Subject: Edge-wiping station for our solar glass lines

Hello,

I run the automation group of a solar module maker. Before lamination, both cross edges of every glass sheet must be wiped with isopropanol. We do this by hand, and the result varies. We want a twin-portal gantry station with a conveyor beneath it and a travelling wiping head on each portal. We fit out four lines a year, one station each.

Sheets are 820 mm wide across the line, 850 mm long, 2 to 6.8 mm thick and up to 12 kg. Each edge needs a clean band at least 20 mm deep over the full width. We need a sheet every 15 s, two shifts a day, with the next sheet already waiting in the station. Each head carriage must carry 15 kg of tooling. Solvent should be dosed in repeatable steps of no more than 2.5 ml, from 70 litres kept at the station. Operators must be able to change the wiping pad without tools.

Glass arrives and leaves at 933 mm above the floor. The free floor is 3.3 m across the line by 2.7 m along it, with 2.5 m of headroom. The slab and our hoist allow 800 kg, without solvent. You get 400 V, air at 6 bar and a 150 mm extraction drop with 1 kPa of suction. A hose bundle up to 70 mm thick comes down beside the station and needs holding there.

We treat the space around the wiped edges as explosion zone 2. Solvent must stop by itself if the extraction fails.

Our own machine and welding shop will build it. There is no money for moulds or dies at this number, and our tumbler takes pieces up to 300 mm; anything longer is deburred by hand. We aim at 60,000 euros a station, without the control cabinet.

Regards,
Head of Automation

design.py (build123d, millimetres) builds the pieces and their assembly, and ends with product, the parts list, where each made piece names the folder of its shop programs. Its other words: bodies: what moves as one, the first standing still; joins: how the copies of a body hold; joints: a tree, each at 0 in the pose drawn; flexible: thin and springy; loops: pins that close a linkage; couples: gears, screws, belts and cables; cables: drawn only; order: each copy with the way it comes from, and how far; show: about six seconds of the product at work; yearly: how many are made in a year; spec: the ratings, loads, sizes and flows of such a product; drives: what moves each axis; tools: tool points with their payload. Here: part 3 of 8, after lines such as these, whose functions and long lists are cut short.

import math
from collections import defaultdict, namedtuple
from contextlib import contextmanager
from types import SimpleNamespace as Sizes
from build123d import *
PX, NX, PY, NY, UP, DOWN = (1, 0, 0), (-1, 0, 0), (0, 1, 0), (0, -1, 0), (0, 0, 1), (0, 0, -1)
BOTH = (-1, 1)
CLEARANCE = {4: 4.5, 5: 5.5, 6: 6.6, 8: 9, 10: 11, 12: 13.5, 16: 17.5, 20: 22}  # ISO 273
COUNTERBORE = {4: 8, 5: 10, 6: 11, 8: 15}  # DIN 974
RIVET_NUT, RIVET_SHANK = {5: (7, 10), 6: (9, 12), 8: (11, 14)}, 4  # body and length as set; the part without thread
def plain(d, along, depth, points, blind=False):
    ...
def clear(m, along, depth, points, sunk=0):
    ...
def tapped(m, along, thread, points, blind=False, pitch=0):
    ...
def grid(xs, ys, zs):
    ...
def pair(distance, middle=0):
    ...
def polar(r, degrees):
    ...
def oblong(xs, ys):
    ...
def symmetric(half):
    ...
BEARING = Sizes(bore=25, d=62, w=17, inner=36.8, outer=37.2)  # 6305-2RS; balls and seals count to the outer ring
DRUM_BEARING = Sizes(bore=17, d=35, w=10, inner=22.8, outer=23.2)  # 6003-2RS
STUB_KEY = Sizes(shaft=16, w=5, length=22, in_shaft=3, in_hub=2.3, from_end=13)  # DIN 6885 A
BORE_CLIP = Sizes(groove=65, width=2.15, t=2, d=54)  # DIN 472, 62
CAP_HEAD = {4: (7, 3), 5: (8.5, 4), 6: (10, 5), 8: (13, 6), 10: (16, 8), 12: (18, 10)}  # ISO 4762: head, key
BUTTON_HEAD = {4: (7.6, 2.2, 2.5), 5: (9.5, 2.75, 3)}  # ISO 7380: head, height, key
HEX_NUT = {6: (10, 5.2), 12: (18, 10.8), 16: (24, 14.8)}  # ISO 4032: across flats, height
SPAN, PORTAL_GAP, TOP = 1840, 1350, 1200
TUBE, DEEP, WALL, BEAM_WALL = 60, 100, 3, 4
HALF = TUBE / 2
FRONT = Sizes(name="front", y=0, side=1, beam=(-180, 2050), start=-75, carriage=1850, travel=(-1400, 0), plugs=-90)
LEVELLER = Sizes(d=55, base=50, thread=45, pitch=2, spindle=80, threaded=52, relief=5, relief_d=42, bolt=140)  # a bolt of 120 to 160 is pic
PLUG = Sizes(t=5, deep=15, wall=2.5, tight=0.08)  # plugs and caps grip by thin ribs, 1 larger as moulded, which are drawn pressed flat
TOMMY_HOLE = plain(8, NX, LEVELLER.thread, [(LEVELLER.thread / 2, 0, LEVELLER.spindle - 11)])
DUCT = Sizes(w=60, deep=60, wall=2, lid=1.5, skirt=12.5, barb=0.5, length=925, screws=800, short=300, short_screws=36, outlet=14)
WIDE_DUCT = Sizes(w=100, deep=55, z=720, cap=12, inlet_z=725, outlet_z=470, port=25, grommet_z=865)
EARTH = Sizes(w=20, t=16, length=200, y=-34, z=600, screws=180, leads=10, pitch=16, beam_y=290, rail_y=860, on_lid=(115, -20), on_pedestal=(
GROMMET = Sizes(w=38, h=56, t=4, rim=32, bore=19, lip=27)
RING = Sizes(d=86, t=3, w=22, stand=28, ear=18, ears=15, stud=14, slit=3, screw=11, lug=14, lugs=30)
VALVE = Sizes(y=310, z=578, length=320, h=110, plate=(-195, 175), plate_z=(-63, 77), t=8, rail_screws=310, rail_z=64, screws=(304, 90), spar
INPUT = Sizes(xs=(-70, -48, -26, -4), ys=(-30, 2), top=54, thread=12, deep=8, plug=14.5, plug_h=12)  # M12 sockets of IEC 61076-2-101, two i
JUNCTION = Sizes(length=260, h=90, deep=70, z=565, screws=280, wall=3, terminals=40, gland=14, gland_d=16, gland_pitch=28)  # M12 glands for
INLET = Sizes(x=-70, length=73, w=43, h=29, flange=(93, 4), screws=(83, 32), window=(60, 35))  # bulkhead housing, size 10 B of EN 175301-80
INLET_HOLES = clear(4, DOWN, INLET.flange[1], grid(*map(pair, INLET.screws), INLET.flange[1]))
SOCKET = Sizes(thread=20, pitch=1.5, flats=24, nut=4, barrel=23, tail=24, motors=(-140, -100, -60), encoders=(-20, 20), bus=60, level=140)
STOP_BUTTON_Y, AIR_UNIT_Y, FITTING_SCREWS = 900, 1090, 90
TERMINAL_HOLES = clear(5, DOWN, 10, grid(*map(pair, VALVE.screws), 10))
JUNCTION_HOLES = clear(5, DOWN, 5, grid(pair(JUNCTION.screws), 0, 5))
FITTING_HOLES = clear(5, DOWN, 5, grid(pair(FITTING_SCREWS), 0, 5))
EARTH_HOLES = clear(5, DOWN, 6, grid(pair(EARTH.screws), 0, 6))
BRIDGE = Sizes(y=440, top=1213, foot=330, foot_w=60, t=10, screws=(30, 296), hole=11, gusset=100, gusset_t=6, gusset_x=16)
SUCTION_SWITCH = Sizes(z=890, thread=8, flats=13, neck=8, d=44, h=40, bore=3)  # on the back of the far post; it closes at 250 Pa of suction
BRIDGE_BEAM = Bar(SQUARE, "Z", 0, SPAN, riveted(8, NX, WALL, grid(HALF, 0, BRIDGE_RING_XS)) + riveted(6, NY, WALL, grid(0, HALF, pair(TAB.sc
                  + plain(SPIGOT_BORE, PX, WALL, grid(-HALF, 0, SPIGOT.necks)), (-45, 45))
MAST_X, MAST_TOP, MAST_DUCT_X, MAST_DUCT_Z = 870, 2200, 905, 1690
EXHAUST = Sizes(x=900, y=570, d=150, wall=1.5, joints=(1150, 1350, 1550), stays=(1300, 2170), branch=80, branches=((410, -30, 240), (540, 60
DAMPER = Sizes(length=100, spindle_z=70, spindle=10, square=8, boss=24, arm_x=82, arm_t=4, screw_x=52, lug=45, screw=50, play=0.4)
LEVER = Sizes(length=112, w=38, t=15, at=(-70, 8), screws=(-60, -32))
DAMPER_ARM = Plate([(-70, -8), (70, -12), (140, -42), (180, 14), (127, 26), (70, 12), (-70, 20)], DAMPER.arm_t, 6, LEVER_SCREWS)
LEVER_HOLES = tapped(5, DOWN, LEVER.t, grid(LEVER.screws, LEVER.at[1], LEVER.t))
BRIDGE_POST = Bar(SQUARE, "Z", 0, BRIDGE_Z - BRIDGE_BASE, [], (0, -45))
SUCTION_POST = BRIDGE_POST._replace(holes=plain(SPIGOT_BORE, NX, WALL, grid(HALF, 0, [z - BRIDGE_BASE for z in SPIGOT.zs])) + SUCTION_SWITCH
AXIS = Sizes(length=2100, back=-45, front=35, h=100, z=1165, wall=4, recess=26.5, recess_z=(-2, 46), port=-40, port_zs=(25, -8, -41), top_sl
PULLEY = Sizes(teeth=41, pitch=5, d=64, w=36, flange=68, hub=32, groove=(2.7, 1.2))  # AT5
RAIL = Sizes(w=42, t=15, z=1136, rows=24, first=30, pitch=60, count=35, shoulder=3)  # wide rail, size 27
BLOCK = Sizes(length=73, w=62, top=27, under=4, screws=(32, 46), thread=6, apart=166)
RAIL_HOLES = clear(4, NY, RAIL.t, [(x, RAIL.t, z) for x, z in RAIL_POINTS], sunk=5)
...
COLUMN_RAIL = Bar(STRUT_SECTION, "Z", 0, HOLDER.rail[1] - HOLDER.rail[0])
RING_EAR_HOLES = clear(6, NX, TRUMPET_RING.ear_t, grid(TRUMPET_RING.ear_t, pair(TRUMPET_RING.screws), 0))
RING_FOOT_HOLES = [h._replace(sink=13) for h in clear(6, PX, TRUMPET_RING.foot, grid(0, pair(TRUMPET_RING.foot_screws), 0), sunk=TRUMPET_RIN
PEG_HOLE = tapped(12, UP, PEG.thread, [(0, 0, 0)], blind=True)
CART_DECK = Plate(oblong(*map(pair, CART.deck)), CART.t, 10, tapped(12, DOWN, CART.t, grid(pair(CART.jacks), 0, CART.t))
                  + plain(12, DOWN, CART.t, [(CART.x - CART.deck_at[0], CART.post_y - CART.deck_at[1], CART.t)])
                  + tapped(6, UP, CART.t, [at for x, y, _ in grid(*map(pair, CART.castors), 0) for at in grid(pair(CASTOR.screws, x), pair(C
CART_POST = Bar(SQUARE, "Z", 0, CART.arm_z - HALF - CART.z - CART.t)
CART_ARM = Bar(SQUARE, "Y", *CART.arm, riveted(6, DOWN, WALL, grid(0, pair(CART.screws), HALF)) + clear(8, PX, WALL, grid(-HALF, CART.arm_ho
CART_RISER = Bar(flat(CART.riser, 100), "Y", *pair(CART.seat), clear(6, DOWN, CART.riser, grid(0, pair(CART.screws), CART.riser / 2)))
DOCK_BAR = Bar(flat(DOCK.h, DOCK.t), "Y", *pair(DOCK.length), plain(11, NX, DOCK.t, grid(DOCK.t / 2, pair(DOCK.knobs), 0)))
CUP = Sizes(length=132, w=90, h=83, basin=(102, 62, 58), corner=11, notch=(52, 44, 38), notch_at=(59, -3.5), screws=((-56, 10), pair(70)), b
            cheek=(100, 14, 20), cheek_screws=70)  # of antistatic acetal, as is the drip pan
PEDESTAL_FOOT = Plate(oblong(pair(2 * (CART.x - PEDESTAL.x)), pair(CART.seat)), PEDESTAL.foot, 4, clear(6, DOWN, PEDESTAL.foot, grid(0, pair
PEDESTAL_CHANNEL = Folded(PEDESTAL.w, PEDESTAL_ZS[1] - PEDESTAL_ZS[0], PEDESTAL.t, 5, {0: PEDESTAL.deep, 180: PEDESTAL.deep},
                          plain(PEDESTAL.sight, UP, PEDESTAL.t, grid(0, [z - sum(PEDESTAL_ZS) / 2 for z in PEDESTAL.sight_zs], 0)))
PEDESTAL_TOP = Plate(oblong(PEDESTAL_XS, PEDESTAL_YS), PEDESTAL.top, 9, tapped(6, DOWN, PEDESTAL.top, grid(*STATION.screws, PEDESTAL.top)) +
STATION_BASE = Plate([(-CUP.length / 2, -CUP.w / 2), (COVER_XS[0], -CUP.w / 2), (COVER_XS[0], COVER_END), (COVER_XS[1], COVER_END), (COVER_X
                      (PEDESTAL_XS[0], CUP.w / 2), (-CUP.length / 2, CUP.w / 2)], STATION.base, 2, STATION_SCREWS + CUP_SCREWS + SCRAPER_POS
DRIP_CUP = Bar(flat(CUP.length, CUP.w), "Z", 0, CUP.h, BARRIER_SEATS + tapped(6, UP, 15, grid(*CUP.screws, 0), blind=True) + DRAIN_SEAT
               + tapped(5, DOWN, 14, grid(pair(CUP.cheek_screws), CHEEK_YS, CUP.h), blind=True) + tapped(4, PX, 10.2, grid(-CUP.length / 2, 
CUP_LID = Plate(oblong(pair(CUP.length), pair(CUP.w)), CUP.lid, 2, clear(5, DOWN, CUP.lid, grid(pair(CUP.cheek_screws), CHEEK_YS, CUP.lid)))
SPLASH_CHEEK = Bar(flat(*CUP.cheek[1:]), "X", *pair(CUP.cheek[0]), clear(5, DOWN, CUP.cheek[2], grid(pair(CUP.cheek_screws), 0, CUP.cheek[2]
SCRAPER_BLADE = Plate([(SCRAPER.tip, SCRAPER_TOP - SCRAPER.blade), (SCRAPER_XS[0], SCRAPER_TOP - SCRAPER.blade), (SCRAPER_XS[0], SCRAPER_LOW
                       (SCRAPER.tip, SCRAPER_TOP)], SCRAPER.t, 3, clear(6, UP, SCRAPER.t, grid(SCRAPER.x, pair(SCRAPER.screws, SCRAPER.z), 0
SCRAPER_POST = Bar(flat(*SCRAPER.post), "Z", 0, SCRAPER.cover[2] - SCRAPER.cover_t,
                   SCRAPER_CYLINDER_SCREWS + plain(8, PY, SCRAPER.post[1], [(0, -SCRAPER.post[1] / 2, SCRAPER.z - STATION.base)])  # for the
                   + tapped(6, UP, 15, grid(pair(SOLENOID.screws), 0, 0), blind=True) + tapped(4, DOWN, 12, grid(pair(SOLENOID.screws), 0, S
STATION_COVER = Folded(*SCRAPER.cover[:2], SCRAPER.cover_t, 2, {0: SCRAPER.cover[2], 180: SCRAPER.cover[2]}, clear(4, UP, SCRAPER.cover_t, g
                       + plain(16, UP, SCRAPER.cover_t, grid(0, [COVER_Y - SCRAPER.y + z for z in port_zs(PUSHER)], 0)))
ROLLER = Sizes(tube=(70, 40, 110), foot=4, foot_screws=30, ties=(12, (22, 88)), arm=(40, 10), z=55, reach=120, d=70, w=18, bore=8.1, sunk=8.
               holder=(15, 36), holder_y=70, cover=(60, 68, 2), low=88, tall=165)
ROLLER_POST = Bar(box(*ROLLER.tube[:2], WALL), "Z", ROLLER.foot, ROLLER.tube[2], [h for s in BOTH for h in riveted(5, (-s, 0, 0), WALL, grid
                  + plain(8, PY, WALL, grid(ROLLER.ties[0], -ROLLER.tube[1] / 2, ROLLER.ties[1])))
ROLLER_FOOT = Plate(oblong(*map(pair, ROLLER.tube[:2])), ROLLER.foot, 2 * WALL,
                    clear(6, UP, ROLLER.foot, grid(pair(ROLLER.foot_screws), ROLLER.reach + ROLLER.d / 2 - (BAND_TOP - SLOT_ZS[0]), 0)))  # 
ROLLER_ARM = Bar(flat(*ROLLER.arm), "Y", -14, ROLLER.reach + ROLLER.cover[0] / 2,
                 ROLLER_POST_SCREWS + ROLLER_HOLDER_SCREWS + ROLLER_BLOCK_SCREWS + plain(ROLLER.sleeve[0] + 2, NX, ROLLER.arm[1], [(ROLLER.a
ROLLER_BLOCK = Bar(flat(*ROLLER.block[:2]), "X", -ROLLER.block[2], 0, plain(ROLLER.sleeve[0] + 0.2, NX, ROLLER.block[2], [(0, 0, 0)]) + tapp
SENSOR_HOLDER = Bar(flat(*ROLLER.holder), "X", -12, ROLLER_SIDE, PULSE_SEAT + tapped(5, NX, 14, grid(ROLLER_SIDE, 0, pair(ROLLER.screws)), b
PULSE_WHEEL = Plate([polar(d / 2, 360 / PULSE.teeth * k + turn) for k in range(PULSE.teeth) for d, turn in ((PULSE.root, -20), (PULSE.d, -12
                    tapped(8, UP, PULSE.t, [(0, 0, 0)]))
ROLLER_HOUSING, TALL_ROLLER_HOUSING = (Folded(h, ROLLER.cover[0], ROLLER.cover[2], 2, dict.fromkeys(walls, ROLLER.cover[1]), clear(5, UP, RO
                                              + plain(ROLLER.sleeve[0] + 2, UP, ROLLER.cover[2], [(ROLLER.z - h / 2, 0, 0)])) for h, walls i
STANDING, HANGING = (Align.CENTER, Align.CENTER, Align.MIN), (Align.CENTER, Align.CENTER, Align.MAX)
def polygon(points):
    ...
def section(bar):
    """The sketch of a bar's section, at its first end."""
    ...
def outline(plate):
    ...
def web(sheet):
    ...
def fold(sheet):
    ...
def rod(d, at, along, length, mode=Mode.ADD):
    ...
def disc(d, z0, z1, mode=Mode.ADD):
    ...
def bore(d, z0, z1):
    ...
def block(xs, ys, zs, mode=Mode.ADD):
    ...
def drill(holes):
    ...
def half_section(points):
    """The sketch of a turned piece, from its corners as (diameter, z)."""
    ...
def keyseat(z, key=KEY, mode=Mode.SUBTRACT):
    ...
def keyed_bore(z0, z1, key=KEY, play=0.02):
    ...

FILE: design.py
def make_drive_cheek():
    with BuildPart() as part:
        extrude(outline(DRIVE_CHEEK), DRIVE_CHEEK.thickness)
        drill(DRIVE_CHEEK.holes)
    return part.part


def make_idler_cheek():
    with BuildPart() as part:
        extrude(outline(IDLER_CHEEK), IDLER_CHEEK.thickness)
        drill(IDLER_CHEEK.holes)
    return part.part


def make_torque_arm():
    with BuildPart() as part:
        extrude(outline(TORQUE_ARM), TORQUE_ARM.thickness)
        drill(TORQUE_ARM.holes)
    return part.part


def make_shaft_guard():
    with BuildPart() as part:
        extrude(web(SHAFT_GUARD), SHAFT_GUARD.thickness)
        fold(SHAFT_GUARD)
        drill(SHAFT_GUARD.holes)
    return part.part


def make_nip_guard():
    with BuildPart() as part:
        extrude(outline(NIP_GUARD), NIP_GUARD.thickness)
        drill(NIP_GUARD.holes)
    return part.part


def make_stand_leg():
    with BuildPart() as part:
        extrude(section(STAND_LEG), STAND_LEG.end - STAND_LEG.start)
    return part.part


def make_stand_tie():
    with BuildPart() as part:
        extrude(section(STAND_TIE), STAND_TIE.end - STAND_TIE.start)
        drill(STAND_TIE.holes)
    return part.part


def make_stand_head():
    with BuildPart() as part:
        extrude(outline(STAND_HEAD), STAND_HEAD.thickness)
        drill(STAND_HEAD.holes)
    return part.part


def make_stand_sole():
    with BuildPart() as part:
        extrude(outline(STAND_SOLE), STAND_SOLE.thickness)
        drill(STAND_SOLE.holes)
    return part.part


def make_pusher_foot():
    with BuildPart() as part:
        extrude(section(PUSHER_FOOT), PUSHER_FOOT.end - PUSHER_FOOT.start)
        drill(PUSHER_FOOT.holes)
    return part.part


def make_pusher_plate():
    with BuildPart() as part:
        extrude(section(PUSHER_PLATE), PUSHER_PLATE.end)
        drill(PUSHER_PLATE.holes)
    return part.part


def make_datum_bracket():
    with BuildPart() as part:
        extrude(section(DATUM_BRACKET), DATUM_BRACKET.end - DATUM_BRACKET.start)
        drill(DATUM_BRACKET.holes)
    return part.part


def make_dosing_seat():
    with BuildPart() as part:
        extrude(section(DOSING_SEAT), DOSING_SEAT.end - DOSING_SEAT.start)
        drill(DOSING_SEAT.holes)
    return part.part


def make_dosing_foot():
    with BuildPart() as part:
        extrude(outline(DOSING_FOOT), DOSING_FOOT.thickness)
        drill(DOSING_FOOT.holes)
    return part.part


def make_dosing_post():
    with BuildPart() as part:
        extrude(section(DOSING_POST), DOSING_POST.end)
    return part.part


def make_dosing_beam():
    with BuildPart() as part:
        extrude(section(DOSING_BEAM), DOSING_BEAM.end - DOSING_BEAM.start)
        drill(DOSING_BEAM.holes)
    return part.part


def make_pump_shelf():
    with BuildPart() as part:
        extrude(outline(PUMP_SHELF), PUMP_SHELF.thickness)
        drill(PUMP_SHELF.holes)
    return part.part


def sight_slot():
    with BuildSketch() as sketch, Locations(METER.sight_at):
        SlotOverall(*METER.sight, rotation=90)
    return sketch.sketch


def make_pump_cover():
    with BuildPart() as part:
        extrude(web(PUMP_COVER), PUMP_COVER.thickness)
        fold(PUMP_COVER)
        extrude(sight_slot(), PUMP_COVER.thickness, mode=Mode.SUBTRACT)
        drill(PUMP_COVER.holes)
    return part.part


def make_hose_arm():
    with BuildPart() as part:
        extrude(section(HOSE_ARM), HOSE_ARM.end - HOSE_ARM.start)
    return part.part


def make_tank_wall():
    with BuildPart() as part:
        extrude(web(TANK_WALL), TANK_WALL.thickness)
        fold(TANK_WALL)
    return part.part


def make_tank_floor():
    with BuildPart() as part:
        extrude(outline(TANK_FLOOR), TANK_FLOOR.thickness)
        drill(TANK_FLOOR.holes)
    return part.part


def make_tank_bar():
    with BuildPart() as part:
        extrude(section(TANK_BAR), TANK_BAR.end - TANK_BAR.start)
        drill(TANK_BAR.holes)
    return part.part


def make_tank_lid():
    with BuildPart() as part:
        extrude(web(TANK_LID), TANK_LID.thickness)
        fold(TANK_LID)
        drill(TANK_LID.holes)
    return part.part


TUBE_NOSE = [(PUMP.tube - 2 * PUMP.lead_in[0], PUMP.socket), (PUMP.tube, PUMP.socket - PUMP.lead_in[1])]  # 17 degrees, to pass the O-ring: ISO 3601-2


def make_suction_tube():
    with BuildPart() as part:
        extrude(section(SUCTION_TUBE), SUCTION_TUBE.end - SUCTION_TUBE.start)
        revolve(half_section([*TUBE_NOSE, (PUMP.tube, PUMP.socket)]), Axis.Z, mode=Mode.SUBTRACT)
    return part.part


def make_column_base():
    with BuildPart() as part:
        extrude(outline(COLUMN_BASE), COLUMN_BASE.thickness)
        drill(COLUMN_BASE.holes)
    return part.part


def make_column():
    with BuildPart() as part:
        extrude(section(COLUMN), COLUMN.end)
        drill(COLUMN.holes)
    return part.part


def make_column_gusset():
    with BuildPart() as part:
        extrude(outline(COLUMN_GUSSET), COLUMN_GUSSET.thickness)
    return part.part


def make_column_cap():
    with BuildPart() as part:
        extrude(outline(COLUMN_CAP), COLUMN_CAP.thickness)
    return part.part


def make_column_pad():
    with BuildPart() as part:
        extrude(outline(COLUMN_PAD), COLUMN_PAD.thickness)
        drill(COLUMN_PAD.holes)
    return part.part


def make_holder_block():
    with BuildPart() as part:
        extrude(section(HOLDER_BLOCK), HOLDER_BLOCK.end)
        drill(HOLDER_BLOCK.holes)
    return part.part


def make_column_rail():
    with BuildPart() as part:
        extrude(section(COLUMN_RAIL), COLUMN_RAIL.end)
    return part.part


def make_cart_deck():
    with BuildPart() as part:
        extrude(outline(CART_DECK), CART_DECK.thickness)
        drill(CART_DECK.holes)
    return part.part


def make_cart_post():
    with BuildPart() as part:
        extrude(section(CART_POST), CART_POST.end)
    return part.part


def make_cart_arm():
    with BuildPart() as part:
        extrude(section(CART_ARM), CART_ARM.end - CART_ARM.start)
        drill(CART_ARM.holes)
    return part.part


def make_cart_riser():
    with BuildPart() as part:
        extrude(section(CART_RISER), CART_RISER.end - CART_RISER.start)
        drill(CART_RISER.holes)
    return part.part


def make_dock_bar():
    with BuildPart() as part:
        extrude(section(DOCK_BAR), DOCK_BAR.end - DOCK_BAR.start)
        drill(DOCK_BAR.holes)
    return part.part


def make_roller_post():
    with BuildPart() as part:
        extrude(section(ROLLER_POST), ROLLER_POST.end - ROLLER_POST.start)
        drill(ROLLER_POST.holes)
    return part.part


def make_roller_arm():
    with BuildPart() as part:
        extrude(section(ROLLER_ARM), ROLLER_ARM.end - ROLLER_ARM.start)
        drill(ROLLER_ARM.holes)
    return part.part


def make_head_bar():
    with BuildPart() as part:
        extrude(section(HEAD_BAR), HEAD_BAR.end - HEAD_BAR.start)
        drill(HEAD_BAR.holes)
    return part.part


def make_head_pillar():
    with BuildPart() as part:
        extrude(section(HEAD_PILLAR), HEAD_PILLAR.end - HEAD_PILLAR.start)
    return part.part


def make_probe_rod():
    with BuildPart() as part:
        extrude(section(PROBE_ROD), PROBE_ROD.end - PROBE_ROD.start)
    return part.part


def make_probe_block():
    with BuildPart() as part:
        extrude(section(PROBE_BLOCK), PROBE_BLOCK.end - PROBE_BLOCK.start)
        drill(PROBE_BLOCK.holes)
    return part.part


def make_filter_arm():
    with BuildPart() as part:
        extrude(section(FILTER_ARM), FILTER_ARM.end - FILTER_ARM.start)
        drill(FILTER_ARM.holes)
    return part.part


def make_coupling_bracket():
    with BuildPart() as part:
        extrude(section(COUPLING_BRACKET), COUPLING_BRACKET.end - COUPLING_BRACKET.start)
        drill(COUPLING_BRACKET.holes)
    return part.part


def make_first_guide():
    with BuildPart() as part:
        extrude(section(FIRST_GUIDE), FIRST_GUIDE.end - FIRST_GUIDE.start)
        drill(FIRST_GUIDE.holes)
    return part.part


def make_middle_guide():
    with BuildPart() as part:
        extrude(section(MIDDLE_GUIDE), MIDDLE_GUIDE.end - MIDDLE_GUIDE.start)
        drill(MIDDLE_GUIDE.holes)
    return part.part


def make_last_guide():
    with BuildPart() as part:
        extrude(section(LAST_GUIDE), LAST_GUIDE.end - LAST_GUIDE.start)
        drill(LAST_GUIDE.holes)
    return part.part


def make_guide_link():
    with BuildPart() as part:
        extrude(section(GUIDE_LINK), GUIDE_LINK.end - GUIDE_LINK.start)
        drill(GUIDE_LINK.holes)
    return part.part


def make_link_cheek():
    with BuildPart() as part:
        extrude(section(LINK_CHEEK), LINK_CHEEK.end - LINK_CHEEK.start)
        drill(LINK_CHEEK.holes)
    return part.part


def make_stand_flange():
    with BuildPart() as part:
        extrude(outline(STAND_FLANGE), STAND_FLANGE.thickness)
        drill(STAND_FLANGE.holes)
    return part.part


def make_pusher_heel():
    with BuildPart() as part:
        extrude(section(PUSHER_HEEL), PUSHER_HEEL.end - PUSHER_HEEL.start)
        drill(PUSHER_HEEL.holes)
    return part.part


def make_pusher_saddle():
    with BuildPart() as part:
        extrude(section(PUSHER_SADDLE), PUSHER_SADDLE.end - PUSHER_SADDLE.start)
        drill(PUSHER_SADDLE.holes)
    return part.part


def make_pump_bracket():
    with BuildPart() as part:
        extrude(outline(PUMP_BRACKET), PUMP_BRACKET.thickness)
        drill(PUMP_BRACKET.holes)
    return part.part


def make_metering_yoke():
    with BuildPart() as part:
        extrude(section(METERING_YOKE), METERING_YOKE.end - METERING_YOKE.start)
        drill(METERING_YOKE.holes)
    return part.part


def make_seal_plate():
    with BuildPart() as part:
        extrude(outline(SEAL_PLATE), SEAL_PLATE.thickness)
        drill(SEAL_PLATE.holes)
    return part.part


def make_hose_rod():
    with BuildPart() as part:
        extrude(section(HOSE_ROD), HOSE_ROD.end - HOSE_ROD.start)
    return part.part


def make_cross_clamp():
    with BuildPart() as part:
        extrude(section(CROSS_CLAMP), CROSS_CLAMP.end - CROSS_CLAMP.start)
        drill(CROSS_CLAMP.holes)
    return part.part


def make_arm_head():
    with BuildPart() as part:
        extrude(section(ARM_HEAD), ARM_HEAD.end - ARM_HEAD.start)
        drill(ARM_HEAD.holes)
    return part.part


def make_guide_tube():
    with BuildPart() as part:
        extrude(section(GUIDE_TUBE), GUIDE_TUBE.end - GUIDE_TUBE.start)
    return part.part


def make_holder_plate():
    with BuildPart() as part:
        extrude(section(HOLDER_PLATE), HOLDER_PLATE.end - HOLDER_PLATE.start)
        drill(HOLDER_PLATE.holes)
    return part.part


def make_pedestal_foot():
    with BuildPart() as part:
        extrude(outline(PEDESTAL_FOOT), PEDESTAL_FOOT.thickness)
        drill(PEDESTAL_FOOT.holes)
    return part.part


def make_pedestal():
    with BuildPart() as part:
        extrude(web(PEDESTAL_CHANNEL), PEDESTAL_CHANNEL.thickness)
        fold(PEDESTAL_CHANNEL)
        drill(PEDESTAL_CHANNEL.holes)
    return part.part


def make_pedestal_top():
    with BuildPart() as part:
        extrude(outline(PEDESTAL_TOP), PEDESTAL_TOP.thickness)
        drill(PEDESTAL_TOP.holes)
    return part.part

def make_station_base():
    with BuildPart() as part:
        extrude(outline(STATION_BASE), STATION_BASE.thickness)
        drill(STATION_BASE.holes)
    return part.part


def make_splash_cheek():
    with BuildPart() as part:
        extrude(section(SPLASH_CHEEK), SPLASH_CHEEK.end - SPLASH_CHEEK.start)
        drill(SPLASH_CHEEK.holes)
    return part.part


def make_scraper():
    with BuildPart() as part:
        extrude(outline(SCRAPER_BLADE), SCRAPER_BLADE.thickness)
        drill(SCRAPER_BLADE.holes)
    return part.part


def make_scraper_post():
    with BuildPart() as part:
        extrude(section(SCRAPER_POST), SCRAPER_POST.end - SCRAPER_POST.start)
        drill(SCRAPER_POST.holes)
    return part.part


def make_station_cover():
    with BuildPart() as part:
        extrude(web(STATION_COVER), STATION_COVER.thickness)
        fold(STATION_COVER)
        drill(STATION_COVER.holes)
    return part.part


def make_roller_foot():
    with BuildPart() as part:
        extrude(outline(ROLLER_FOOT), ROLLER_FOOT.thickness)
        drill(ROLLER_FOOT.holes)
    return part.part


def make_roller_housing():
    with BuildPart() as part:
        extrude(web(ROLLER_HOUSING), ROLLER_HOUSING.thickness)
        fold(ROLLER_HOUSING)
        drill(ROLLER_HOUSING.holes)
    return part.part


def make_tall_roller_housing():
    with BuildPart() as part:
        extrude(web(TALL_ROLLER_HOUSING), TALL_ROLLER_HOUSING.thickness)
        fold(TALL_ROLLER_HOUSING)
        drill(TALL_ROLLER_HOUSING.holes)
    return part.part


def make_roller_block():
    with BuildPart() as part:
        extrude(section(ROLLER_BLOCK), ROLLER_BLOCK.end - ROLLER_BLOCK.start)
        drill(ROLLER_BLOCK.holes)
    return part.part


def make_sensor_holder():
    with BuildPart() as part:
        extrude(section(SENSOR_HOLDER), SENSOR_HOLDER.end - SENSOR_HOLDER.start)
        drill(SENSOR_HOLDER.holes)
    return part.part


def make_pulse_wheel():
    with BuildPart() as part:
        extrude(outline(PULSE_WHEEL), PULSE_WHEEL.thickness)
        drill(PULSE_WHEEL.holes)
    return part.part


def make_bridge_post():
    with BuildPart() as part:
        extrude(section(BRIDGE_POST), BRIDGE_POST.end + HALF)
        split(bisect_by=Plane((0, 0, BRIDGE_POST.end), z_dir=(1, 0, 1)), keep=Keep.BOTTOM)
    return part.part


def make_suction_post():
    with BuildPart() as part:
        add(make_bridge_post())
        drill(SUCTION_POST.holes)
    return part.part


def make_bridge_beam():
    with BuildPart() as part:
        extrude(section(BRIDGE_BEAM._replace(start=-HALF)), SPAN + TUBE)
        split(bisect_by=Plane((0, 0, 0), z_dir=(1, 0, 1)), keep=Keep.TOP)
        split(bisect_by=Plane((0, 0, SPAN), z_dir=(-1, 0, 1)), keep=Keep.BOTTOM)
        drill(BRIDGE_BEAM.holes)
    return part.part


def make_datum_block():
    with BuildPart() as part:
        extrude(section(DATUM_BLOCK), DATUM.length + DATUM.block[0])
        split(bisect_by=Plane((DATUM_BLOCK.end, 0, 0), z_dir=(1, 1, 0)), keep=Keep.BOTTOM)
        drill(DATUM_BLOCK.holes)
    return part.part


def make_belt_block():
    with BuildPart() as part:
        extrude(section(BELT_BLOCK), BELT_BLOCK.end)
        for s in BOTH:  # steps for the heads of the clamp's screws
            block(pair(GRIP.length), (s * GRIP.land / 2, s * GRIP.h / 2), (GRIP_DEEP - GRIP.step, GRIP_DEEP), Mode.SUBTRACT)
        drill(BELT_BLOCK.holes + DRAW_HOLE)
    return part.part


def make_wiper_block():
    with BuildPart() as part:
        extrude(section(WIPER_BLOCK), WIPER_BLOCK.end)
        with BuildSketch():
            RectangleRounded(*WIPER.pocket[:2], WIPER.corner)
        extrude(amount=WIPER.pocket[2], mode=Mode.SUBTRACT)
        drill(WIPER_BLOCK.holes)
    return part.part


LEVELLER_BASE = [(LEVELLER.d - 2, 0), (LEVELLER.d, 1), (LEVELLER.d, LEVELLER.base - 18), (LEVELLER.d - 4, LEVELLER.base - 14), (LEVELLER.d - 4, LEVELLER.base - 0.5), (LEVELLER.d - 5, LEVELLER.base)]
LEVELLER_SPINDLE = [(LEVELLER.thread - 3, 0), (LEVELLER.thread, 1.5), (LEVELLER.thread, LEVELLER.spindle - 1), (LEVELLER.thread - 2, LEVELLER.spindle)]


def make_leveller_base():
    with BuildPart() as part:
        revolve(half_section([(0, 0), *LEVELLER_BASE, (0, LEVELLER.base)]), Axis.Z)
        bore(LEVELLER.thread, 0, LEVELLER.base)  # M45 x 2, 20 of adjustment each way
    return part.part


def make_leveller_spindle():
    with BuildPart() as part:
        revolve(half_section([(0, 0), *LEVELLER_SPINDLE, (0, LEVELLER.spindle)]), Axis.Z)
        revolve(half_section(oblong((LEVELLER.relief_d, LEVELLER.d), (LEVELLER.threaded, LEVELLER.threaded + LEVELLER.relief))), Axis.Z, mode=Mode.SUBTRACT)
        bore(CLEARANCE[20], 0, LEVELLER.spindle)
        drill(TOMMY_HOLE)
    return part.part


def end_housing(height):
    """What drive and return housings share: the pulley's pocket, the bearing seat and its clip groove."""
    with BuildPart() as part:
        with BuildSketch():
            RectangleRounded(HOUSING.w, HOUSING.w, HOUSING.edge)
        extrude(amount=-height)
        with BuildSketch():
            with Locations((HOUSING.w / 2, 0)):
                SlotCenterToCenter(HOUSING.w, HOUSING.pocket)
        extrude(amount=-HOUSING.pocket_deep, mode=Mode.SUBTRACT)
        bore(HOUSING.passage, -height, 0)
        bore(BEARING.d, SEAT_FLOOR, 0)  # H7
        bore(BORE_CLIP.groove, HOUSING.upper, HOUSING.upper + BORE_CLIP.width)
        revolve(half_section([(0, -HOUSING.pocket_deep), (BEARING.d + 1, -HOUSING.pocket_deep), (BEARING.d - 1, -HOUSING.pocket_deep - 1), (0, -HOUSING.pocket_deep - 1)]), Axis.Z, mode=Mode.SUBTRACT)
    return part.part


def make_front_drive_housing():
    with BuildPart() as part:
        add(end_housing(HOUSING.drive))
        bore(SERVO.pilot, -HOUSING.drive, -HOUSING.idle)  # the coupling's room, and the gearbox's pilot
        chamfer(part.faces().sort_by(Axis.Z)[0].inner_wires()[0].edges(), 0.5)
        drill(housing_holes(FRONT.side) + drive_holes(FRONT.side))
    return part.part


def make_rear_drive_housing():
    with BuildPart() as part:
        add(make_front_drive_housing())
        mirror(about=Plane.XZ, mode=Mode.REPLACE)
    return part.part


def make_return_housing():
    with BuildPart() as part:
        add(end_housing(HOUSING.idle))
        drill(housing_holes(*BOTH))  # drilled for either hand
    return part.part


PULLEY_END = [(SHAFT.collar, HOUSING.upper - BEARING.w), (SHAFT.seat, HOUSING.upper - BEARING.w), (SHAFT.seat, SHAFT.step - 0.5), (SHAFT.seat - 1, SHAFT.step),
              (SHAFT.pulley, SHAFT.step), (SHAFT.pulley, SHAFT.top - 0.5), (SHAFT.pulley - 1, SHAFT.top)]
LOWER_SEAT = [(SHAFT.seat - 1, SHAFT.shoulder), (SHAFT.seat, SHAFT.shoulder + 0.5), (SHAFT.seat, HOUSING.lower), (SHAFT.collar, HOUSING.lower)]
COUPLING_END = [(SHAFT.stub - 1, SHAFT.end), (SHAFT.stub, SHAFT.end + 0.5), (SHAFT.stub, SHAFT.shoulder)]
SHAFT_END_HOLE = tapped(5, DOWN, 11, [(0, 0, SHAFT.top)], blind=True)


def make_drive_shaft():
    with BuildPart() as part:
        revolve(half_section([(0, SHAFT.end), *COUPLING_END, *LOWER_SEAT, *PULLEY_END, (0, SHAFT.top)]), Axis.Z)
        drill(SHAFT_END_HOLE)
        keyseat(PULLEY_Z)
        keyseat(SHAFT.end + STUB_KEY.from_end, STUB_KEY)
    return part.part


def make_return_shaft():
    with BuildPart() as part:
        revolve(half_section([(0, SHAFT.shoulder), *LOWER_SEAT, *PULLEY_END, (0, SHAFT.top)]), Axis.Z)
        drill(SHAFT_END_HOLE)
        keyseat(PULLEY_Z)
    return part.part


def make_bearing_spacer():
    with BuildPart() as part:
        disc(SPACER.d, 0, SPACER.h)
        bore(SPACER.bore, 0, SPACER.h)
    return part.part


def make_belt_cap():
    shoulder = BELT_CAP.nose - HOUSING.w / 2
    with BuildPart() as part:
        with BuildSketch() as sketch:
            with Locations((HOUSING.edge - HOUSING.w / 2 + 11, 0)):
                Circle(11)
            with Locations((shoulder, 0)):
                Circle(BELT_CAP.h / 2)
                Rectangle(HOUSING.w / 2 - HOUSING.edge - shoulder, BELT_CAP.h, align=(Align.MIN, Align.CENTER))
            lean = math.degrees(math.asin((BELT_CAP.h / 2 - 11) / (BELT_CAP.nose - HOUSING.edge - 11)))
            (ax, ay), (bx, by) = polar(11, 90 + lean), polar(BELT_CAP.h / 2, 90 + lean)
            tip = HOUSING.edge - HOUSING.w / 2 + 11
            Polygon((tip + ax, -ay), (shoulder + bx, -by), (shoulder + bx, by), (tip + ax, ay), align=None)
        extrude(amount=BELT_CAP.t)
    return part.part


HUB_BACK = [(HUB.spigot - 1, -HUB.spigot_length), (HUB.spigot, 0.5 - HUB.spigot_length), (HUB.spigot, 0), (HUB.d - 1, 0), (HUB.d, 0.5)]
HUB_FRONT = [(HUB.d, HUB.t - 1), (HUB.d - 2, HUB.t), (HUB.boss, HUB.t), (HUB.boss, HUB.h - 1), (HUB.boss - 2, HUB.h)]
HUB_SEAT_Z = DRUM_BEARING.w - HUB.spigot_length
HUB_INSIDE = [(DRUM_BEARING.d + 1, -HUB.spigot_length), (DRUM_BEARING.d, 0.5 - HUB.spigot_length), (DRUM_BEARING.d, HUB_SEAT_Z), (HUB.relief, HUB_SEAT_Z), (HUB.relief, HUB_SEAT_Z + 2), (HUB.passage, HUB_SEAT_Z + 2)]


def make_bearing_hub():
    with BuildPart() as part:
        revolve(half_section([*HUB_BACK, *HUB_FRONT, (HUB.passage, HUB.h), *reversed(HUB_INSIDE)]), Axis.Z)
        drill(HUB_HOLES)
    return part.part


JOURNAL = [(DRUM_SHAFT.d, JOURNAL_Z - 1), (DRUM_SHAFT.d - 0.6, JOURNAL_Z), (DRUM_SHAFT.journal, JOURNAL_Z), (DRUM_SHAFT.journal, SHAFT_LENGTH / 2 - 1), (DRUM_SHAFT.journal - 2, SHAFT_LENGTH / 2)]


def make_conveyor_shaft():
    with BuildPart() as part:
        revolve(half_section([(0, 0), (DRUM_SHAFT.d, 0), *JOURNAL, (0, SHAFT_LENGTH / 2)]), Axis.Z)
        mirror(about=Plane.XY)
        for z in SHAFT_KEY_XS:
            keyseat(z)
    return part.part


IDLER_SEAT, IDLER_SHOULDER_Z = DRUM_BEARING.d - 0.02, DRUM.w / 2 - DRUM_BEARING.w  # N7
IDLER_INSIDE = [(IDLER_SEAT + 1, DRUM.w / 2), (IDLER_SEAT, DRUM.w / 2 - 0.5), (IDLER_SEAT, IDLER_SHOULDER_Z), (HUB.relief, IDLER_SHOULDER_Z)]


def make_idler_drum():
    with BuildPart() as part:
        revolve(half_section([(IDLER_D, 0), (IDLER_D, DRUM.w / 2 - 0.5), (IDLER_D - 1, DRUM.w / 2), *IDLER_INSIDE, (HUB.relief, 0)]), Axis.Z)
        mirror(about=Plane.XY)
    return part.part


AXLE_END = [(DRUM_SHAFT.collar, IDLER_SHOULDER_Z), (DRUM_SHAFT.axle, IDLER_SHOULDER_Z), (DRUM_SHAFT.axle, STRAND.w / 2 - 0.5), (DRUM_SHAFT.axle - 1, STRAND.w / 2)]


def make_idler_axle():
    with BuildPart() as part:
        revolve(half_section([(0, 0), (DRUM_SHAFT.collar, 0), *AXLE_END, (0, STRAND.w / 2)]), Axis.Z)
        mirror(about=Plane.XY)
        drill(AXLE_HOLES)
    return part.part


def make_glass_pad():
    with BuildPart() as part:
        disc(CENTRING.pad, 0, CENTRING.pad_h)
        chamfer(part.edges().filter_by(GeomType.CIRCLE), 1)
        bore(CLEARANCE[6], 0, CENTRING.pad_h)
    return part.part


def make_roller_wheel():
    with BuildPart() as part:
        disc(ROLLER.d, 0, ROLLER.w)
        chamfer(part.edges().filter_by(GeomType.CIRCLE), 3)
        bore(ROLLER.bore, 0, ROLLER.w)
        bore(COUNTERBORE[8], ROLLER.w - ROLLER.sunk, ROLLER.w)
    return part.part


def make_hose_peg():
    with BuildPart() as part:
        disc(PEG.d, 0, PEG.length)
        chamfer(part.edges().filter_by(GeomType.CIRCLE), 1)
        drill(PEG_HOLE)
    return part.part


def make_hose_trumpet():
    t, top = TRUMPET, TRUMPET.h / 2
    with BuildPart() as part:
        with BuildSketch(Plane.XZ):
            with BuildLine():
                Polyline((t.waist / 2 - t.wall, t.straight / 2), (t.waist / 2 - t.wall, 0), (t.waist / 2, 0), (t.waist / 2, t.straight / 2))
                TangentArc((t.waist / 2, t.straight / 2), (t.d / 2, top - t.rim), tangent=(0, 1))
                Polyline((t.d / 2, top - t.rim), (t.d / 2, top), (t.d / 2 - t.rim, top))
                TangentArc((t.waist / 2 - t.wall, t.straight / 2), (t.d / 2 - t.rim, top), tangent=(0, 1))
            make_face()
            with Locations((t.waist / 2, (TRUMPET_RING.h + TRUMPET_RING.play) / 2)):
                Rectangle((t.rib - t.waist) / 2, t.rib_h, align=Align.MIN)
        revolve(axis=Axis.Z)
        mirror(about=Plane.XY)
    return part.part


def half_ring():
    with BuildSketch() as sketch:
        Circle(TRUMPET_RING.d / 2)
        RectangleRounded(2 * TRUMPET_RING.ear_t, TRUMPET_RING.ears, 2)
        Circle((TRUMPET.waist + TRUMPET_RING.play) / 2, mode=Mode.SUBTRACT)
        Rectangle(TRUMPET_RING.ears, TRUMPET_RING.ears, align=(Align.MAX, Align.CENTER), mode=Mode.SUBTRACT)
    return sketch.sketch


def make_trumpet_cap():
    with BuildPart() as part:
        extrude(half_ring(), TRUMPET_RING.h / 2, both=True)
        drill(RING_EAR_HOLES)
    return part.part


def make_trumpet_saddle():
    with BuildPart() as part:
        extrude(half_ring(), TRUMPET_RING.h / 2, both=True)
        block((TRUMPET.rib / 2, TRUMPET_RING.foot), pair(HOLDER.w), pair(TRUMPET_RING.h))
        block((TRUMPET_RING.foot - TRUMPET.wall, TRUMPET_RING.foot), pair(HOLDER.w), pair(HOLDER.h))
        drill(RING_EAR_HOLES + RING_FOOT_HOLES)
    return part.part


def make_drip_cup():
    with BuildPart() as part:
        extrude(section(DRIP_CUP), DRIP_CUP.end)
        for (length, width, depth), at in ((CUP.basin, (0, 0)), (CUP.notch, CUP.notch_at)):  # the scraper reaches in through the notch
            with BuildSketch(Plane.XY.offset(CUP.h)), Locations(at):
                RectangleRounded(length, width, CUP.corner)
            extrude(amount=-depth, mode=Mode.SUBTRACT)
        drill(DRIP_CUP.holes)
    return part.part


def make_cup_lid():
    with BuildPart() as part:
        extrude(outline(CUP_LID), CUP_LID.thickness)
        with BuildSketch():
            RectangleRounded(*CUP.window, 3)
        extrude(amount=CUP_LID.thickness, mode=Mode.SUBTRACT)
        drill(CUP_LID.holes)
    return part.part


def make_damper_arm():
    with BuildPart() as part:
        extrude(outline(DAMPER_ARM), DAMPER_ARM.thickness)
        with BuildSketch():
            RectangleRounded(DAMPER.square + 0.2, DAMPER.square + 0.2, 1)
        extrude(amount=DAMPER_ARM.thickness, mode=Mode.SUBTRACT)
        drill(DAMPER_ARM.holes)
    return part.part


def make_damper_lever():
    with BuildPart() as part:
        with BuildSketch(), Locations(LEVER.at):
            RectangleRounded(LEVER.length, LEVER.w, 10)
        extrude(amount=LEVER.t)
        drill(LEVER_HOLES)
    return part.part


def make_metering_body():
    with BuildPart() as part:
        extrude(section(METERING_BODY), METER.body_h)
        bore(PLUNGER.d + 0.2, METER.body_h - PLUNGER.chamber, METER.body_h)
        bore(PLUNGER.seal[0], METER.body_h - PLUNGER.seal[1], METER.body_h)
        chamfer(part.faces().sort_by(Axis.Z)[-1].inner_wires()[0].edges(), 0.5)
        drill(METERING_BODY.holes)
    return part.part


PLUNGER_NOSE = [(PLUNGER.d - 2 * PLUNGER.lead_in[0], 0), (PLUNGER.d, PLUNGER.lead_in[1])]
PLUNGER_TOP = [(PLUNGER.d, PLUNGER.length - 0.5), (PLUNGER.d - 1, PLUNGER.length)]


def make_plunger():
    with BuildPart() as part:
        revolve(half_section([(0, 0), *PLUNGER_NOSE, *PLUNGER_TOP, (0, PLUNGER.length)]), Axis.Z)
        drill(PLUNGER_HOLE)
    return part.part


def make_rod_foot():
    with BuildPart() as part:
        disc(GALLOWS.foot, 0, GALLOWS.foot_h)
        chamfer(part.edges().filter_by(GeomType.CIRCLE), 2)
        bore(GALLOWS.rod + 0.2, 0, GALLOWS.foot_h)
        drill(ROD_FOOT_HOLES)
    return part.part


def make_drip_pan():
    with BuildPart() as part:
        extrude(section(DRIP_PAN), DRIP_PAN.end - DRIP_PAN.start)
        with BuildSketch(Plane.XY.offset(PAN.h / 2)):
            RectangleRounded(*PAN.basin[:2], PAN.corner)
        extrude(amount=-PAN.basin[2], mode=Mode.SUBTRACT)
        drill(DRIP_PAN.holes)
    return part.part


def tank_frame(width):
    """The sketch of a band along the middle of the container's rim."""
    with BuildSketch() as sketch:
        RectangleRounded(TANK.w - TANK.rim + width, TANK.length - TANK.rim + width, 2)
        RectangleRounded(TANK.w - TANK.rim - width, TANK.length - TANK.rim - width, 4, mode=Mode.SUBTRACT)
    return sketch.sketch


def make_tank_rim():
    with BuildPart() as part:
        extrude(tank_frame(TANK.rim), TANK.rim_t)  # it keeps the walls straight, and is the gasket's seat
    return part.part


def make_lid_gasket():
    with BuildPart() as part:
        extrude(tank_frame(TANK.gasket_w), TANK.gasket)  # soft closed-cell EPDM
    return part.part


# ======================================================================== Bought parts


def hexagon(flats, z0, z1, mode=Mode.ADD):
    extrude(Plane.XY.offset(z0) * polygon([polar(flats / math.sqrt(3), 60 * k) for k in range(6)]), z1 - z0, mode=mode)


def make_cap_screw(m, length):
    head, key = CAP_HEAD[m]
    with BuildPart() as part:
        disc(m, -length, 0)
        disc(head, 0, m)
        hexagon(key, 0.45 * m, m, Mode.SUBTRACT)
    return part.part


def make_button_screw(m, length):
    head, height, key = BUTTON_HEAD[m]
    with BuildPart() as part:
        revolve(half_section([(0, -length), (m, -length), (m, 0), (head, 0), (0.9 * head, 0.4 * height), (0.45 * head, height), (0, height)]), Axis.Z)
        hexagon(key, 0.4 * height, height, Mode.SUBTRACT)
    return part.part


def make_set_screw(m, length):
    with BuildPart() as part:
        disc(m, -length, 0)
        chamfer(part.edges().sort_by(Axis.Z)[0], 0.6)
        hexagon(m / 2, -m / 2, 0, Mode.SUBTRACT)
    return part.part


def make_leveller_bolt():
    with BuildPart() as part:
        disc(20, -LEVELLER.bolt, 0)
        hexagon(30, 0, 12.5)
    return part.part


def make_stud(m, length):
    with BuildPart() as part:
        disc(m, -length, 0)
    return part.part


def make_nut(m):
    flats, height = HEX_NUT[m]
    with BuildPart() as part:
        hexagon(flats, 0, height)
        bore(m, 0, height)
    return part.part


def make_lock_nut():
    with BuildPart() as part:
        add(make_nut(6))
        add(make_ring(6, 9, 7))
    return part.part


def make_ring(inside, outside, height):
    """Washers and bearing rings."""
    with BuildPart() as part:
        disc(outside, 0, height)
        bore(inside, 0, height)
    return part.part


def make_circlip(inside, outside, height):
    with BuildPart() as part:
        add(make_ring(inside, outside, height))
        block((-outside, 0), pair(inside / 4), (0, height), Mode.SUBTRACT)
    return part.part


def make_hammer_nut(slot):
    with BuildPart() as part:
        disc(slot.wide - 0.4, 0, slot.nut)
        block(pair(slot.mouth - 0.2), pair(slot.wide), (0, slot.nut), Mode.INTERSECT)
        disc(slot.mouth - 0.3, -slot.neck, 0)
        bore(slot.screw, -slot.neck, slot.nut)
    return part.part


def make_rivet_nut(m):
    """Its thin head and the bulge behind the wall are left out"""
    d, length = RIVET_NUT[m]
    with BuildPart() as part:
        disc(d, -length, 0)
        bore(m, -length, 0)
        bore(m + 0.6, -RIVET_SHANK, 0)
    return part.part


def make_earth_stud():
    with BuildPart() as part:
        disc(6, 0, EARTH.t)
        hexagon(10, 0, 11)
    return part.part


def make_o_ring(d):
    with BuildPart() as part:
        Torus((d + PUMP.cord) / 2, PUMP.cord / 2)
    return part.part


def make_key(key):
    with BuildPart() as part:
        keyseat(0, key, Mode.ADD)
    return part.part


def make_tube_plug(tube):
    s = Sizes(**tube)
    with BuildPart() as part:
        with BuildSketch():
            RectangleRounded(s.w, s.h, s.r)
        extrude(amount=PLUG.t)
        with BuildSketch():
            RectangleRounded(s.w - 2 * s.wall + PLUG.tight, s.h - 2 * s.wall + PLUG.tight, s.r - s.wall + PLUG.tight)
            Rectangle(s.w - 2 * (s.wall + PLUG.wall), s.h - 2 * (s.wall + PLUG.wall), mode=Mode.SUBTRACT)
        extrude(amount=-PLUG.deep)
    return part.part


def make_duct_cap(size, outlet=0):
    inside, neck = size.w - 2 * DUCT.wall + PLUG.tight, size.deep - DUCT.skirt - 0.5 - DUCT.wall
    with BuildPart() as part:
        block(pair(size.w), (0, size.deep + 1), (0, WIDE_DUCT.cap))
        chamfer(part.edges().group_by(Axis.Z)[-1], 1.5)
        block(pair(inside), (DUCT.wall, neck), (-PLUG.deep, 0))
        block(pair(inside - 2 * PLUG.wall), (DUCT.wall + PLUG.wall, neck - PLUG.wall), (-PLUG.deep, WIDE_DUCT.cap - 3), Mode.SUBTRACT)
        if outlet:
            rod(outlet, (0, size.deep / 2, 0), UP, WIDE_DUCT.cap, Mode.SUBTRACT)
    return part.part


def make_duct_grommet():
    with BuildPart() as part:
        Box(GROMMET.w, GROMMET.h, GROMMET.t, align=STANDING)
        block(pair(GROMMET.w - 10), pair(GROMMET.h - 10), (GROMMET.t / 2, GROMMET.t), Mode.SUBTRACT)
        disc(WIDE_DUCT.port, -DUCT.wall, 0)
        disc(GROMMET.lip, -2 * DUCT.wall, -DUCT.wall)
    return part.part


def make_earth_bar():
    with BuildPart() as part:
        Box(EARTH.length, EARTH.w, EARTH_HOLES[0].depth, align=STANDING)
        with GridLocations(EARTH.pitch, 0, EARTH.leads, 1):
            Box(EARTH.pitch - 6, EARTH.w, EARTH.t, align=STANDING)
        drill(EARTH_HOLES)
    return part.part


def ear_hole(d, stand):
    return clear(6, DOWN, RING.ears / 2, [(d / 2 + RING.screw, 0, stand + RING.t + (d + RING.ears) / 2)])


def past_slit(holes):
    """The thread that a clamp's screw meets beyond the slit."""
    return [h._replace(at=Vector(h.at) + Vector(h.along) * (h.depth + RING.slit / 2), d=6, depth=h.depth - RING.slit / 2) for h in holes]


HOSE_RING, STAY_RING = (RING.d, RING.stand), (EXHAUST.d, EXHAUST.y - BRIDGE.y - HALF - EXHAUST.d / 2 - RING.t)


def make_pipe_clamp(d, stand, m=8, stud=RING.stud):
    """A pipe clamp about y, on a stud with its lock nut."""
    centre = stand + RING.t + d / 2
    with BuildPart() as part:
        disc(m, -stud, stand + 1)
        hexagon(13, 0, 6)
        hexagon(13, stand - 10, stand + 1)
        rod(d + 2 * RING.t, (0, -RING.w / 2, centre), PY, RING.w)
        block(pair(d + 2 * RING.ear), pair(RING.w - 2), pair(RING.ears, centre))
        rod(7, (-d / 2 - RING.screw, 0, centre - 12), UP, 22)
        rod(d, (0, -RING.w / 2, centre), PY, RING.w, Mode.SUBTRACT)
        block((0, d), pair(RING.w), pair(RING.slit, centre), Mode.SUBTRACT)
        drill(ear_hole(d, stand) + past_slit(ear_hole(d, stand)))
    return part.part


def band_screw(d):
    return clear(6, NY, RING.lugs / 2, [(-d / 2 - RING.lug, RING.lugs / 2, 0)])


def make_band_clamp(d):
    half = EXHAUST.band / 2
    with BuildPart() as part:
        revolve(half_section([(d, -half), (d + 3, -half), (d + 12, -3), (d + 12, 3), (d + 3, half), (d, half)]), Axis.Z)
        block((-d / 2 - 1, -d / 2 - 1.5 * RING.lug), pair(RING.lugs), pair(RING.lug))
        block((0, -d), pair(RING.slit), pair(EXHAUST.band), Mode.SUBTRACT)
        drill(band_screw(d) + past_slit(band_screw(d)))
    return part.part


BRANCH_WAYS = [(polar(1, lean)[1], 0, -polar(1, lean)[0]) for _, lean, _ in EXHAUST.branches]
BRANCH_ROOTS = [(0, 0, z) for z, _, _ in EXHAUST.branches]
BRANCH_LENGTHS = [length for _, _, length in EXHAUST.branches]


def make_exhaust_fork():
    with BuildPart() as part:
        for less, mode in ((0, Mode.ADD), (2 * EXHAUST.wall, Mode.SUBTRACT)):
            disc(EXHAUST.d - less, 0, MAST_TOP - EXHAUST.joints[-1], mode)
            for root, way, length in zip(BRANCH_ROOTS, BRANCH_WAYS, BRANCH_LENGTHS):
                rod(EXHAUST.branch - less, root, way, length, mode)
    return part.part


WING_SEAT = plain(8, NY, DAMPER.lug - 3, [(DAMPER.screw_x, DAMPER.lug, DAMPER.spindle_z)])


def make_damper_body():
    """The air runs along z, and the spindle lies along x."""
    r = EXHAUST.branch / 2
    with BuildPart() as part:
        disc(EXHAUST.branch, 0, DAMPER.length)
        disc(EXHAUST.branch + 8, DAMPER.length - 10, DAMPER.length)
        rod(DAMPER.boss, (-r - 8, 0, DAMPER.spindle_z), PX, r + 8 + DAMPER.arm_x - 0.2)
        rod(16, WING_SEAT[0].at, NY, DAMPER.lug)
        bore(EXHAUST.branch - 2 * EXHAUST.wall, 0, DAMPER.length)
        rod(DAMPER.spindle + 0.1, (-r - 6, 0, DAMPER.spindle_z), PX, 2 * DAMPER.arm_x, Mode.SUBTRACT)
        drill(WING_SEAT)
    return part.part


def make_damper_flap():
    """Flap and spindle, along z; the spindle ends in a square and a stud."""
    r, top = EXHAUST.branch / 2, DAMPER.arm_x + DAMPER.arm_t - 0.3
    with BuildPart() as part:
        disc(DAMPER.spindle, DAMPER.arm_x, top)
        block(pair(DAMPER.square), pair(DAMPER.square), (0, top), Mode.INTERSECT)
        disc(DAMPER.spindle, -r - 5.8, DAMPER.arm_x)
        disc(6, top, top + 12)
        rod(EXHAUST.branch - 2 * EXHAUST.wall - DAMPER.play, (0, -EXHAUST.wall / 2, 0), PY, EXHAUST.wall)
    return part.part


def make_wing_screw():
    with BuildPart() as part:
        with BuildSketch(Plane.XZ) as wings:
            add(polygon(symmetric([(5, 0), (20, 12), (17, 21), (4, 10)])))
            fillet(wings.vertices().filter_by(lambda v: abs(v.X) > 10), 3)
        extrude(amount=2, both=True)
        disc(14, 0, 10)
        disc(8, -DAMPER.screw, 0)
    return part.part


INPUT_SOCKETS = plain(INPUT.thread, DOWN, INPUT.deep, grid(INPUT.xs, INPUT.ys, INPUT.top))


def make_valve_terminal():
    """From +x to -x: end plate, eight valves, the air interface, three input blocks, the bus node, end plate."""
    ys = pair(VALVE.h)
    with BuildPart() as part:
        Box(VALVE.length, VALVE.h, TERMINAL_HOLES[0].depth, align=STANDING)
        block((-145, 145), ys, (0, 28))
        with Locations((103, -3, 0)), GridLocations(10.5, 0, 8, 1):
            Box(9.7, VALVE.h - 6, 56, align=STANDING)
        with Locations((103, 0, 55)), GridLocations(10.5, 30, 8, 2):
            Cylinder(2, 1, align=STANDING, mode=Mode.SUBTRACT)
        for k in range(8):
            for z in (9, 20):
                rod(8, (66.25 + 10.5 * k, ys[0], z), NY, 12)
        block((42, 58), ys, (0, 52))
        with Locations((-26, 0, 0)), GridLocations(44, 0, 3, 1):
            Box(43, VALVE.h, 54, align=STANDING)
        block((-145, -93), ys, (0, 54))
        block((-142, -96), (ys[0], 12), (0, 78))
        rod(15, (-122, 34, 46), UP, 8, Mode.SUBTRACT)
        drill(TERMINAL_HOLES + INPUT_SOCKETS)
    return part.part


def make_sensor_plug():
    with BuildPart() as part:
        disc(INPUT.thread, 1 - INPUT.deep, 0)
        disc(INPUT.plug, 0, INPUT.plug_h)
        chamfer(part.edges().sort_by(Axis.Z)[-1], 2)
    return part.part


def make_socket(pins):
    """A round panel connector: its mouth toward +z, its cable's gland toward -z."""
    with BuildPart() as part:
        disc(SOCKET.thread - 4, -SOCKET.tail, 0)
        disc(SOCKET.thread, -SOCKET.tail / 2, 0)
        hexagon(SOCKET.flats, 0, SOCKET.nut)
        disc(SOCKET.barrel, 0, 24)
        bore(SOCKET.barrel - 4, 8, 24)
        block((SOCKET.barrel / 2 - 3.5, SOCKET.barrel / 2 - 1), pair(2), (8, 24))  # key
        with PolarLocations(6, pins):
            Cylinder(0.75, 18, align=STANDING)
    return part.part


def make_socket_nut():
    with BuildPart() as part:
        hexagon(SOCKET.flats, 0, SOCKET.nut)
        bore(SOCKET.thread, 0, SOCKET.nut)
    return part.part

def make_hose_gland():
    with BuildPart() as part:
        disc(BOW.thread, -BOW.angle[2], BOW.h)
        fillet(part.edges().sort_by(Axis.Z)[-1], 3)
        for z in ((0, 6), (12, 24)):
            hexagon(BOW.flats, *z)
        with Locations(*BOW_LINES):
            Hole(BOW.line / 2)
    return part.part


GLANDS = [((JUNCTION.gland_pitch * k - 2, JUNCTION.gland_pitch * row, JUNCTION.deep), UP) for row in (1, 0, -1) for k in range(5)]
GLANDS += [((JUNCTION.gland_pitch * k - 2, -JUNCTION.h / 2, 29), NY) for k in (2, 3, 4, 1, 0)]
INLET_TAPS = plain(4, DOWN, 6, grid(pair(INLET.screws[0], INLET.x), pair(INLET.screws[1]), JUNCTION.deep))


def make_junction_box():
    with BuildPart() as part:
        Box(JUNCTION.length, JUNCTION.h, JUNCTION.deep, align=STANDING)
        fillet(part.edges().filter_by(Axis.Z), 5)
        Box(JUNCTION.length + 36, 24, JUNCTION_HOLES[0].depth, align=STANDING)
        block(pair(JUNCTION.length - 2 * JUNCTION.wall), pair(JUNCTION.h - 2 * JUNCTION.wall), (JUNCTION.wall, JUNCTION.deep - INLET_TAPS[0].depth), Mode.SUBTRACT)
        block(pair(200), pair(45), (JUNCTION.wall, JUNCTION.terminals))
        block(pair(INLET.window[0], INLET.x), pair(INLET.window[1]), (50, JUNCTION.deep), Mode.SUBTRACT)
        for at, way in GLANDS:
            rod(JUNCTION.gland_d, at, way, JUNCTION.gland)
        drill(JUNCTION_HOLES + INLET_TAPS)
    return part.part


def make_power_inlet():
    with BuildPart() as part:
        Box(INLET.flange[0], INLET.w, INLET.flange[1], align=STANDING)
        Box(INLET.length, INLET.w, INLET.h, align=STANDING)
        block(*map(pair, INLET.window), (10, INLET.h), Mode.SUBTRACT)
        block(pair(4, 20), (INLET.window[1] / 2 - 2, INLET.w / 2), (10, INLET.h))  # key
        with GridLocations(7, 18, 5, 2):
            Cylinder(1.25, 22, align=STANDING)
        drill(INLET_HOLES)
    return part.part


def make_cable_grommet():
    with BuildPart() as part:
        disc(GROMMET.rim, 0, GROMMET.t / 2)
        disc(WIDE_DUCT.port, -DUCT.wall, 0)
        disc(GROMMET.lip, -2 * DUCT.wall, -DUCT.wall)
        bore(GROMMET.bore, -2 * DUCT.wall, GROMMET.t)
    return part.part


def make_stop_button():
    with BuildPart() as part:
        Box(68, 68, 55, align=STANDING)
        fillet(part.edges().filter_by(Axis.Z), 6)
        Box(FITTING_SCREWS + 16, 24, FITTING_HOLES[0].depth, align=STANDING)
        drill(FITTING_HOLES)
    return part.part


def make_stop_mushroom():
    with BuildPart() as part:
        revolve(half_section([(0, 0), (24, 0), (24, 14), (40, 16), (40, 24), (28, 29), (0, 30)]), Axis.Z)
    return part.part


def make_air_unit():
    with BuildPart() as part:
        Box(FITTING_SCREWS + 16, 24, FITTING_HOLES[0].depth, align=STANDING)
        Box(76, 50, 56, align=STANDING)
        rod(34, (-18, 25, 32), PY, 40)
        rod(24, (20, 25, 32), PY, 24)
        rod(36, (-18, -25, 32), NY, 90)
        rod(12, (38, 14, 32), PX, 28)  # the nipple for the works' air
        drill(FITTING_HOLES)
    return part.part


def make_suction_switch():
    s = SUCTION_SWITCH
    with BuildPart() as part:
        disc(s.d, s.neck, s.h)
        fillet(part.edges().sort_by(Axis.Z)[-1], 3)
        hexagon(s.flats, 0, s.neck)
        disc(s.thread, -RING.stud, 0)
        bore(s.bore, -RING.stud, s.neck)
    return part.part


def make_guide_rail():
    with BuildPart() as part:
        block(pair(AXIS.length - 2), (0, RAIL.t), pair(RAIL.w))
        for z in pair(RAIL.w):
            block(pair(AXIS.length), (7, 11), pair(4, z), Mode.SUBTRACT)
        drill(RAIL_HOLES)
    return part.part


def make_guide_block():
    with BuildPart() as part:
        block(pair(BLOCK.length), (BLOCK.under, BLOCK.top), pair(BLOCK.w))
        block(pair(BLOCK.length), (0, RAIL.t + 0.05), pair(RAIL.w + 0.1), Mode.SUBTRACT)
        for z in pair(RAIL.w):
            block(pair(BLOCK.length), (7.05, 10.95), pair(3.9, z))  # the ball rows
        for at in grid(pair(BLOCK.screws[0]), BLOCK.top, pair(BLOCK.screws[1])):
            rod(6, at, NY, BLOCK.thread, Mode.SUBTRACT)
    return part.part


def make_axis_pulley():
    with BuildPart() as part:
        with BuildSketch():
            Circle(PULLEY.d / 2)
            with PolarLocations(PULLEY.d / 2, PULLEY.teeth):
                Rectangle(2 * PULLEY.groove[1], PULLEY.groove[0], mode=Mode.SUBTRACT)
        extrude(amount=PULLEY.w / 2, both=True)
        for z in pair(PULLEY.w - 1):
            disc(PULLEY.flange, *pair(1, z))
        disc(PULLEY.hub, HOUSING.upper - PULLEY_Z, 0)
        keyed_bore(HOUSING.upper - PULLEY_Z, PULLEY.w / 2)
    return part.part
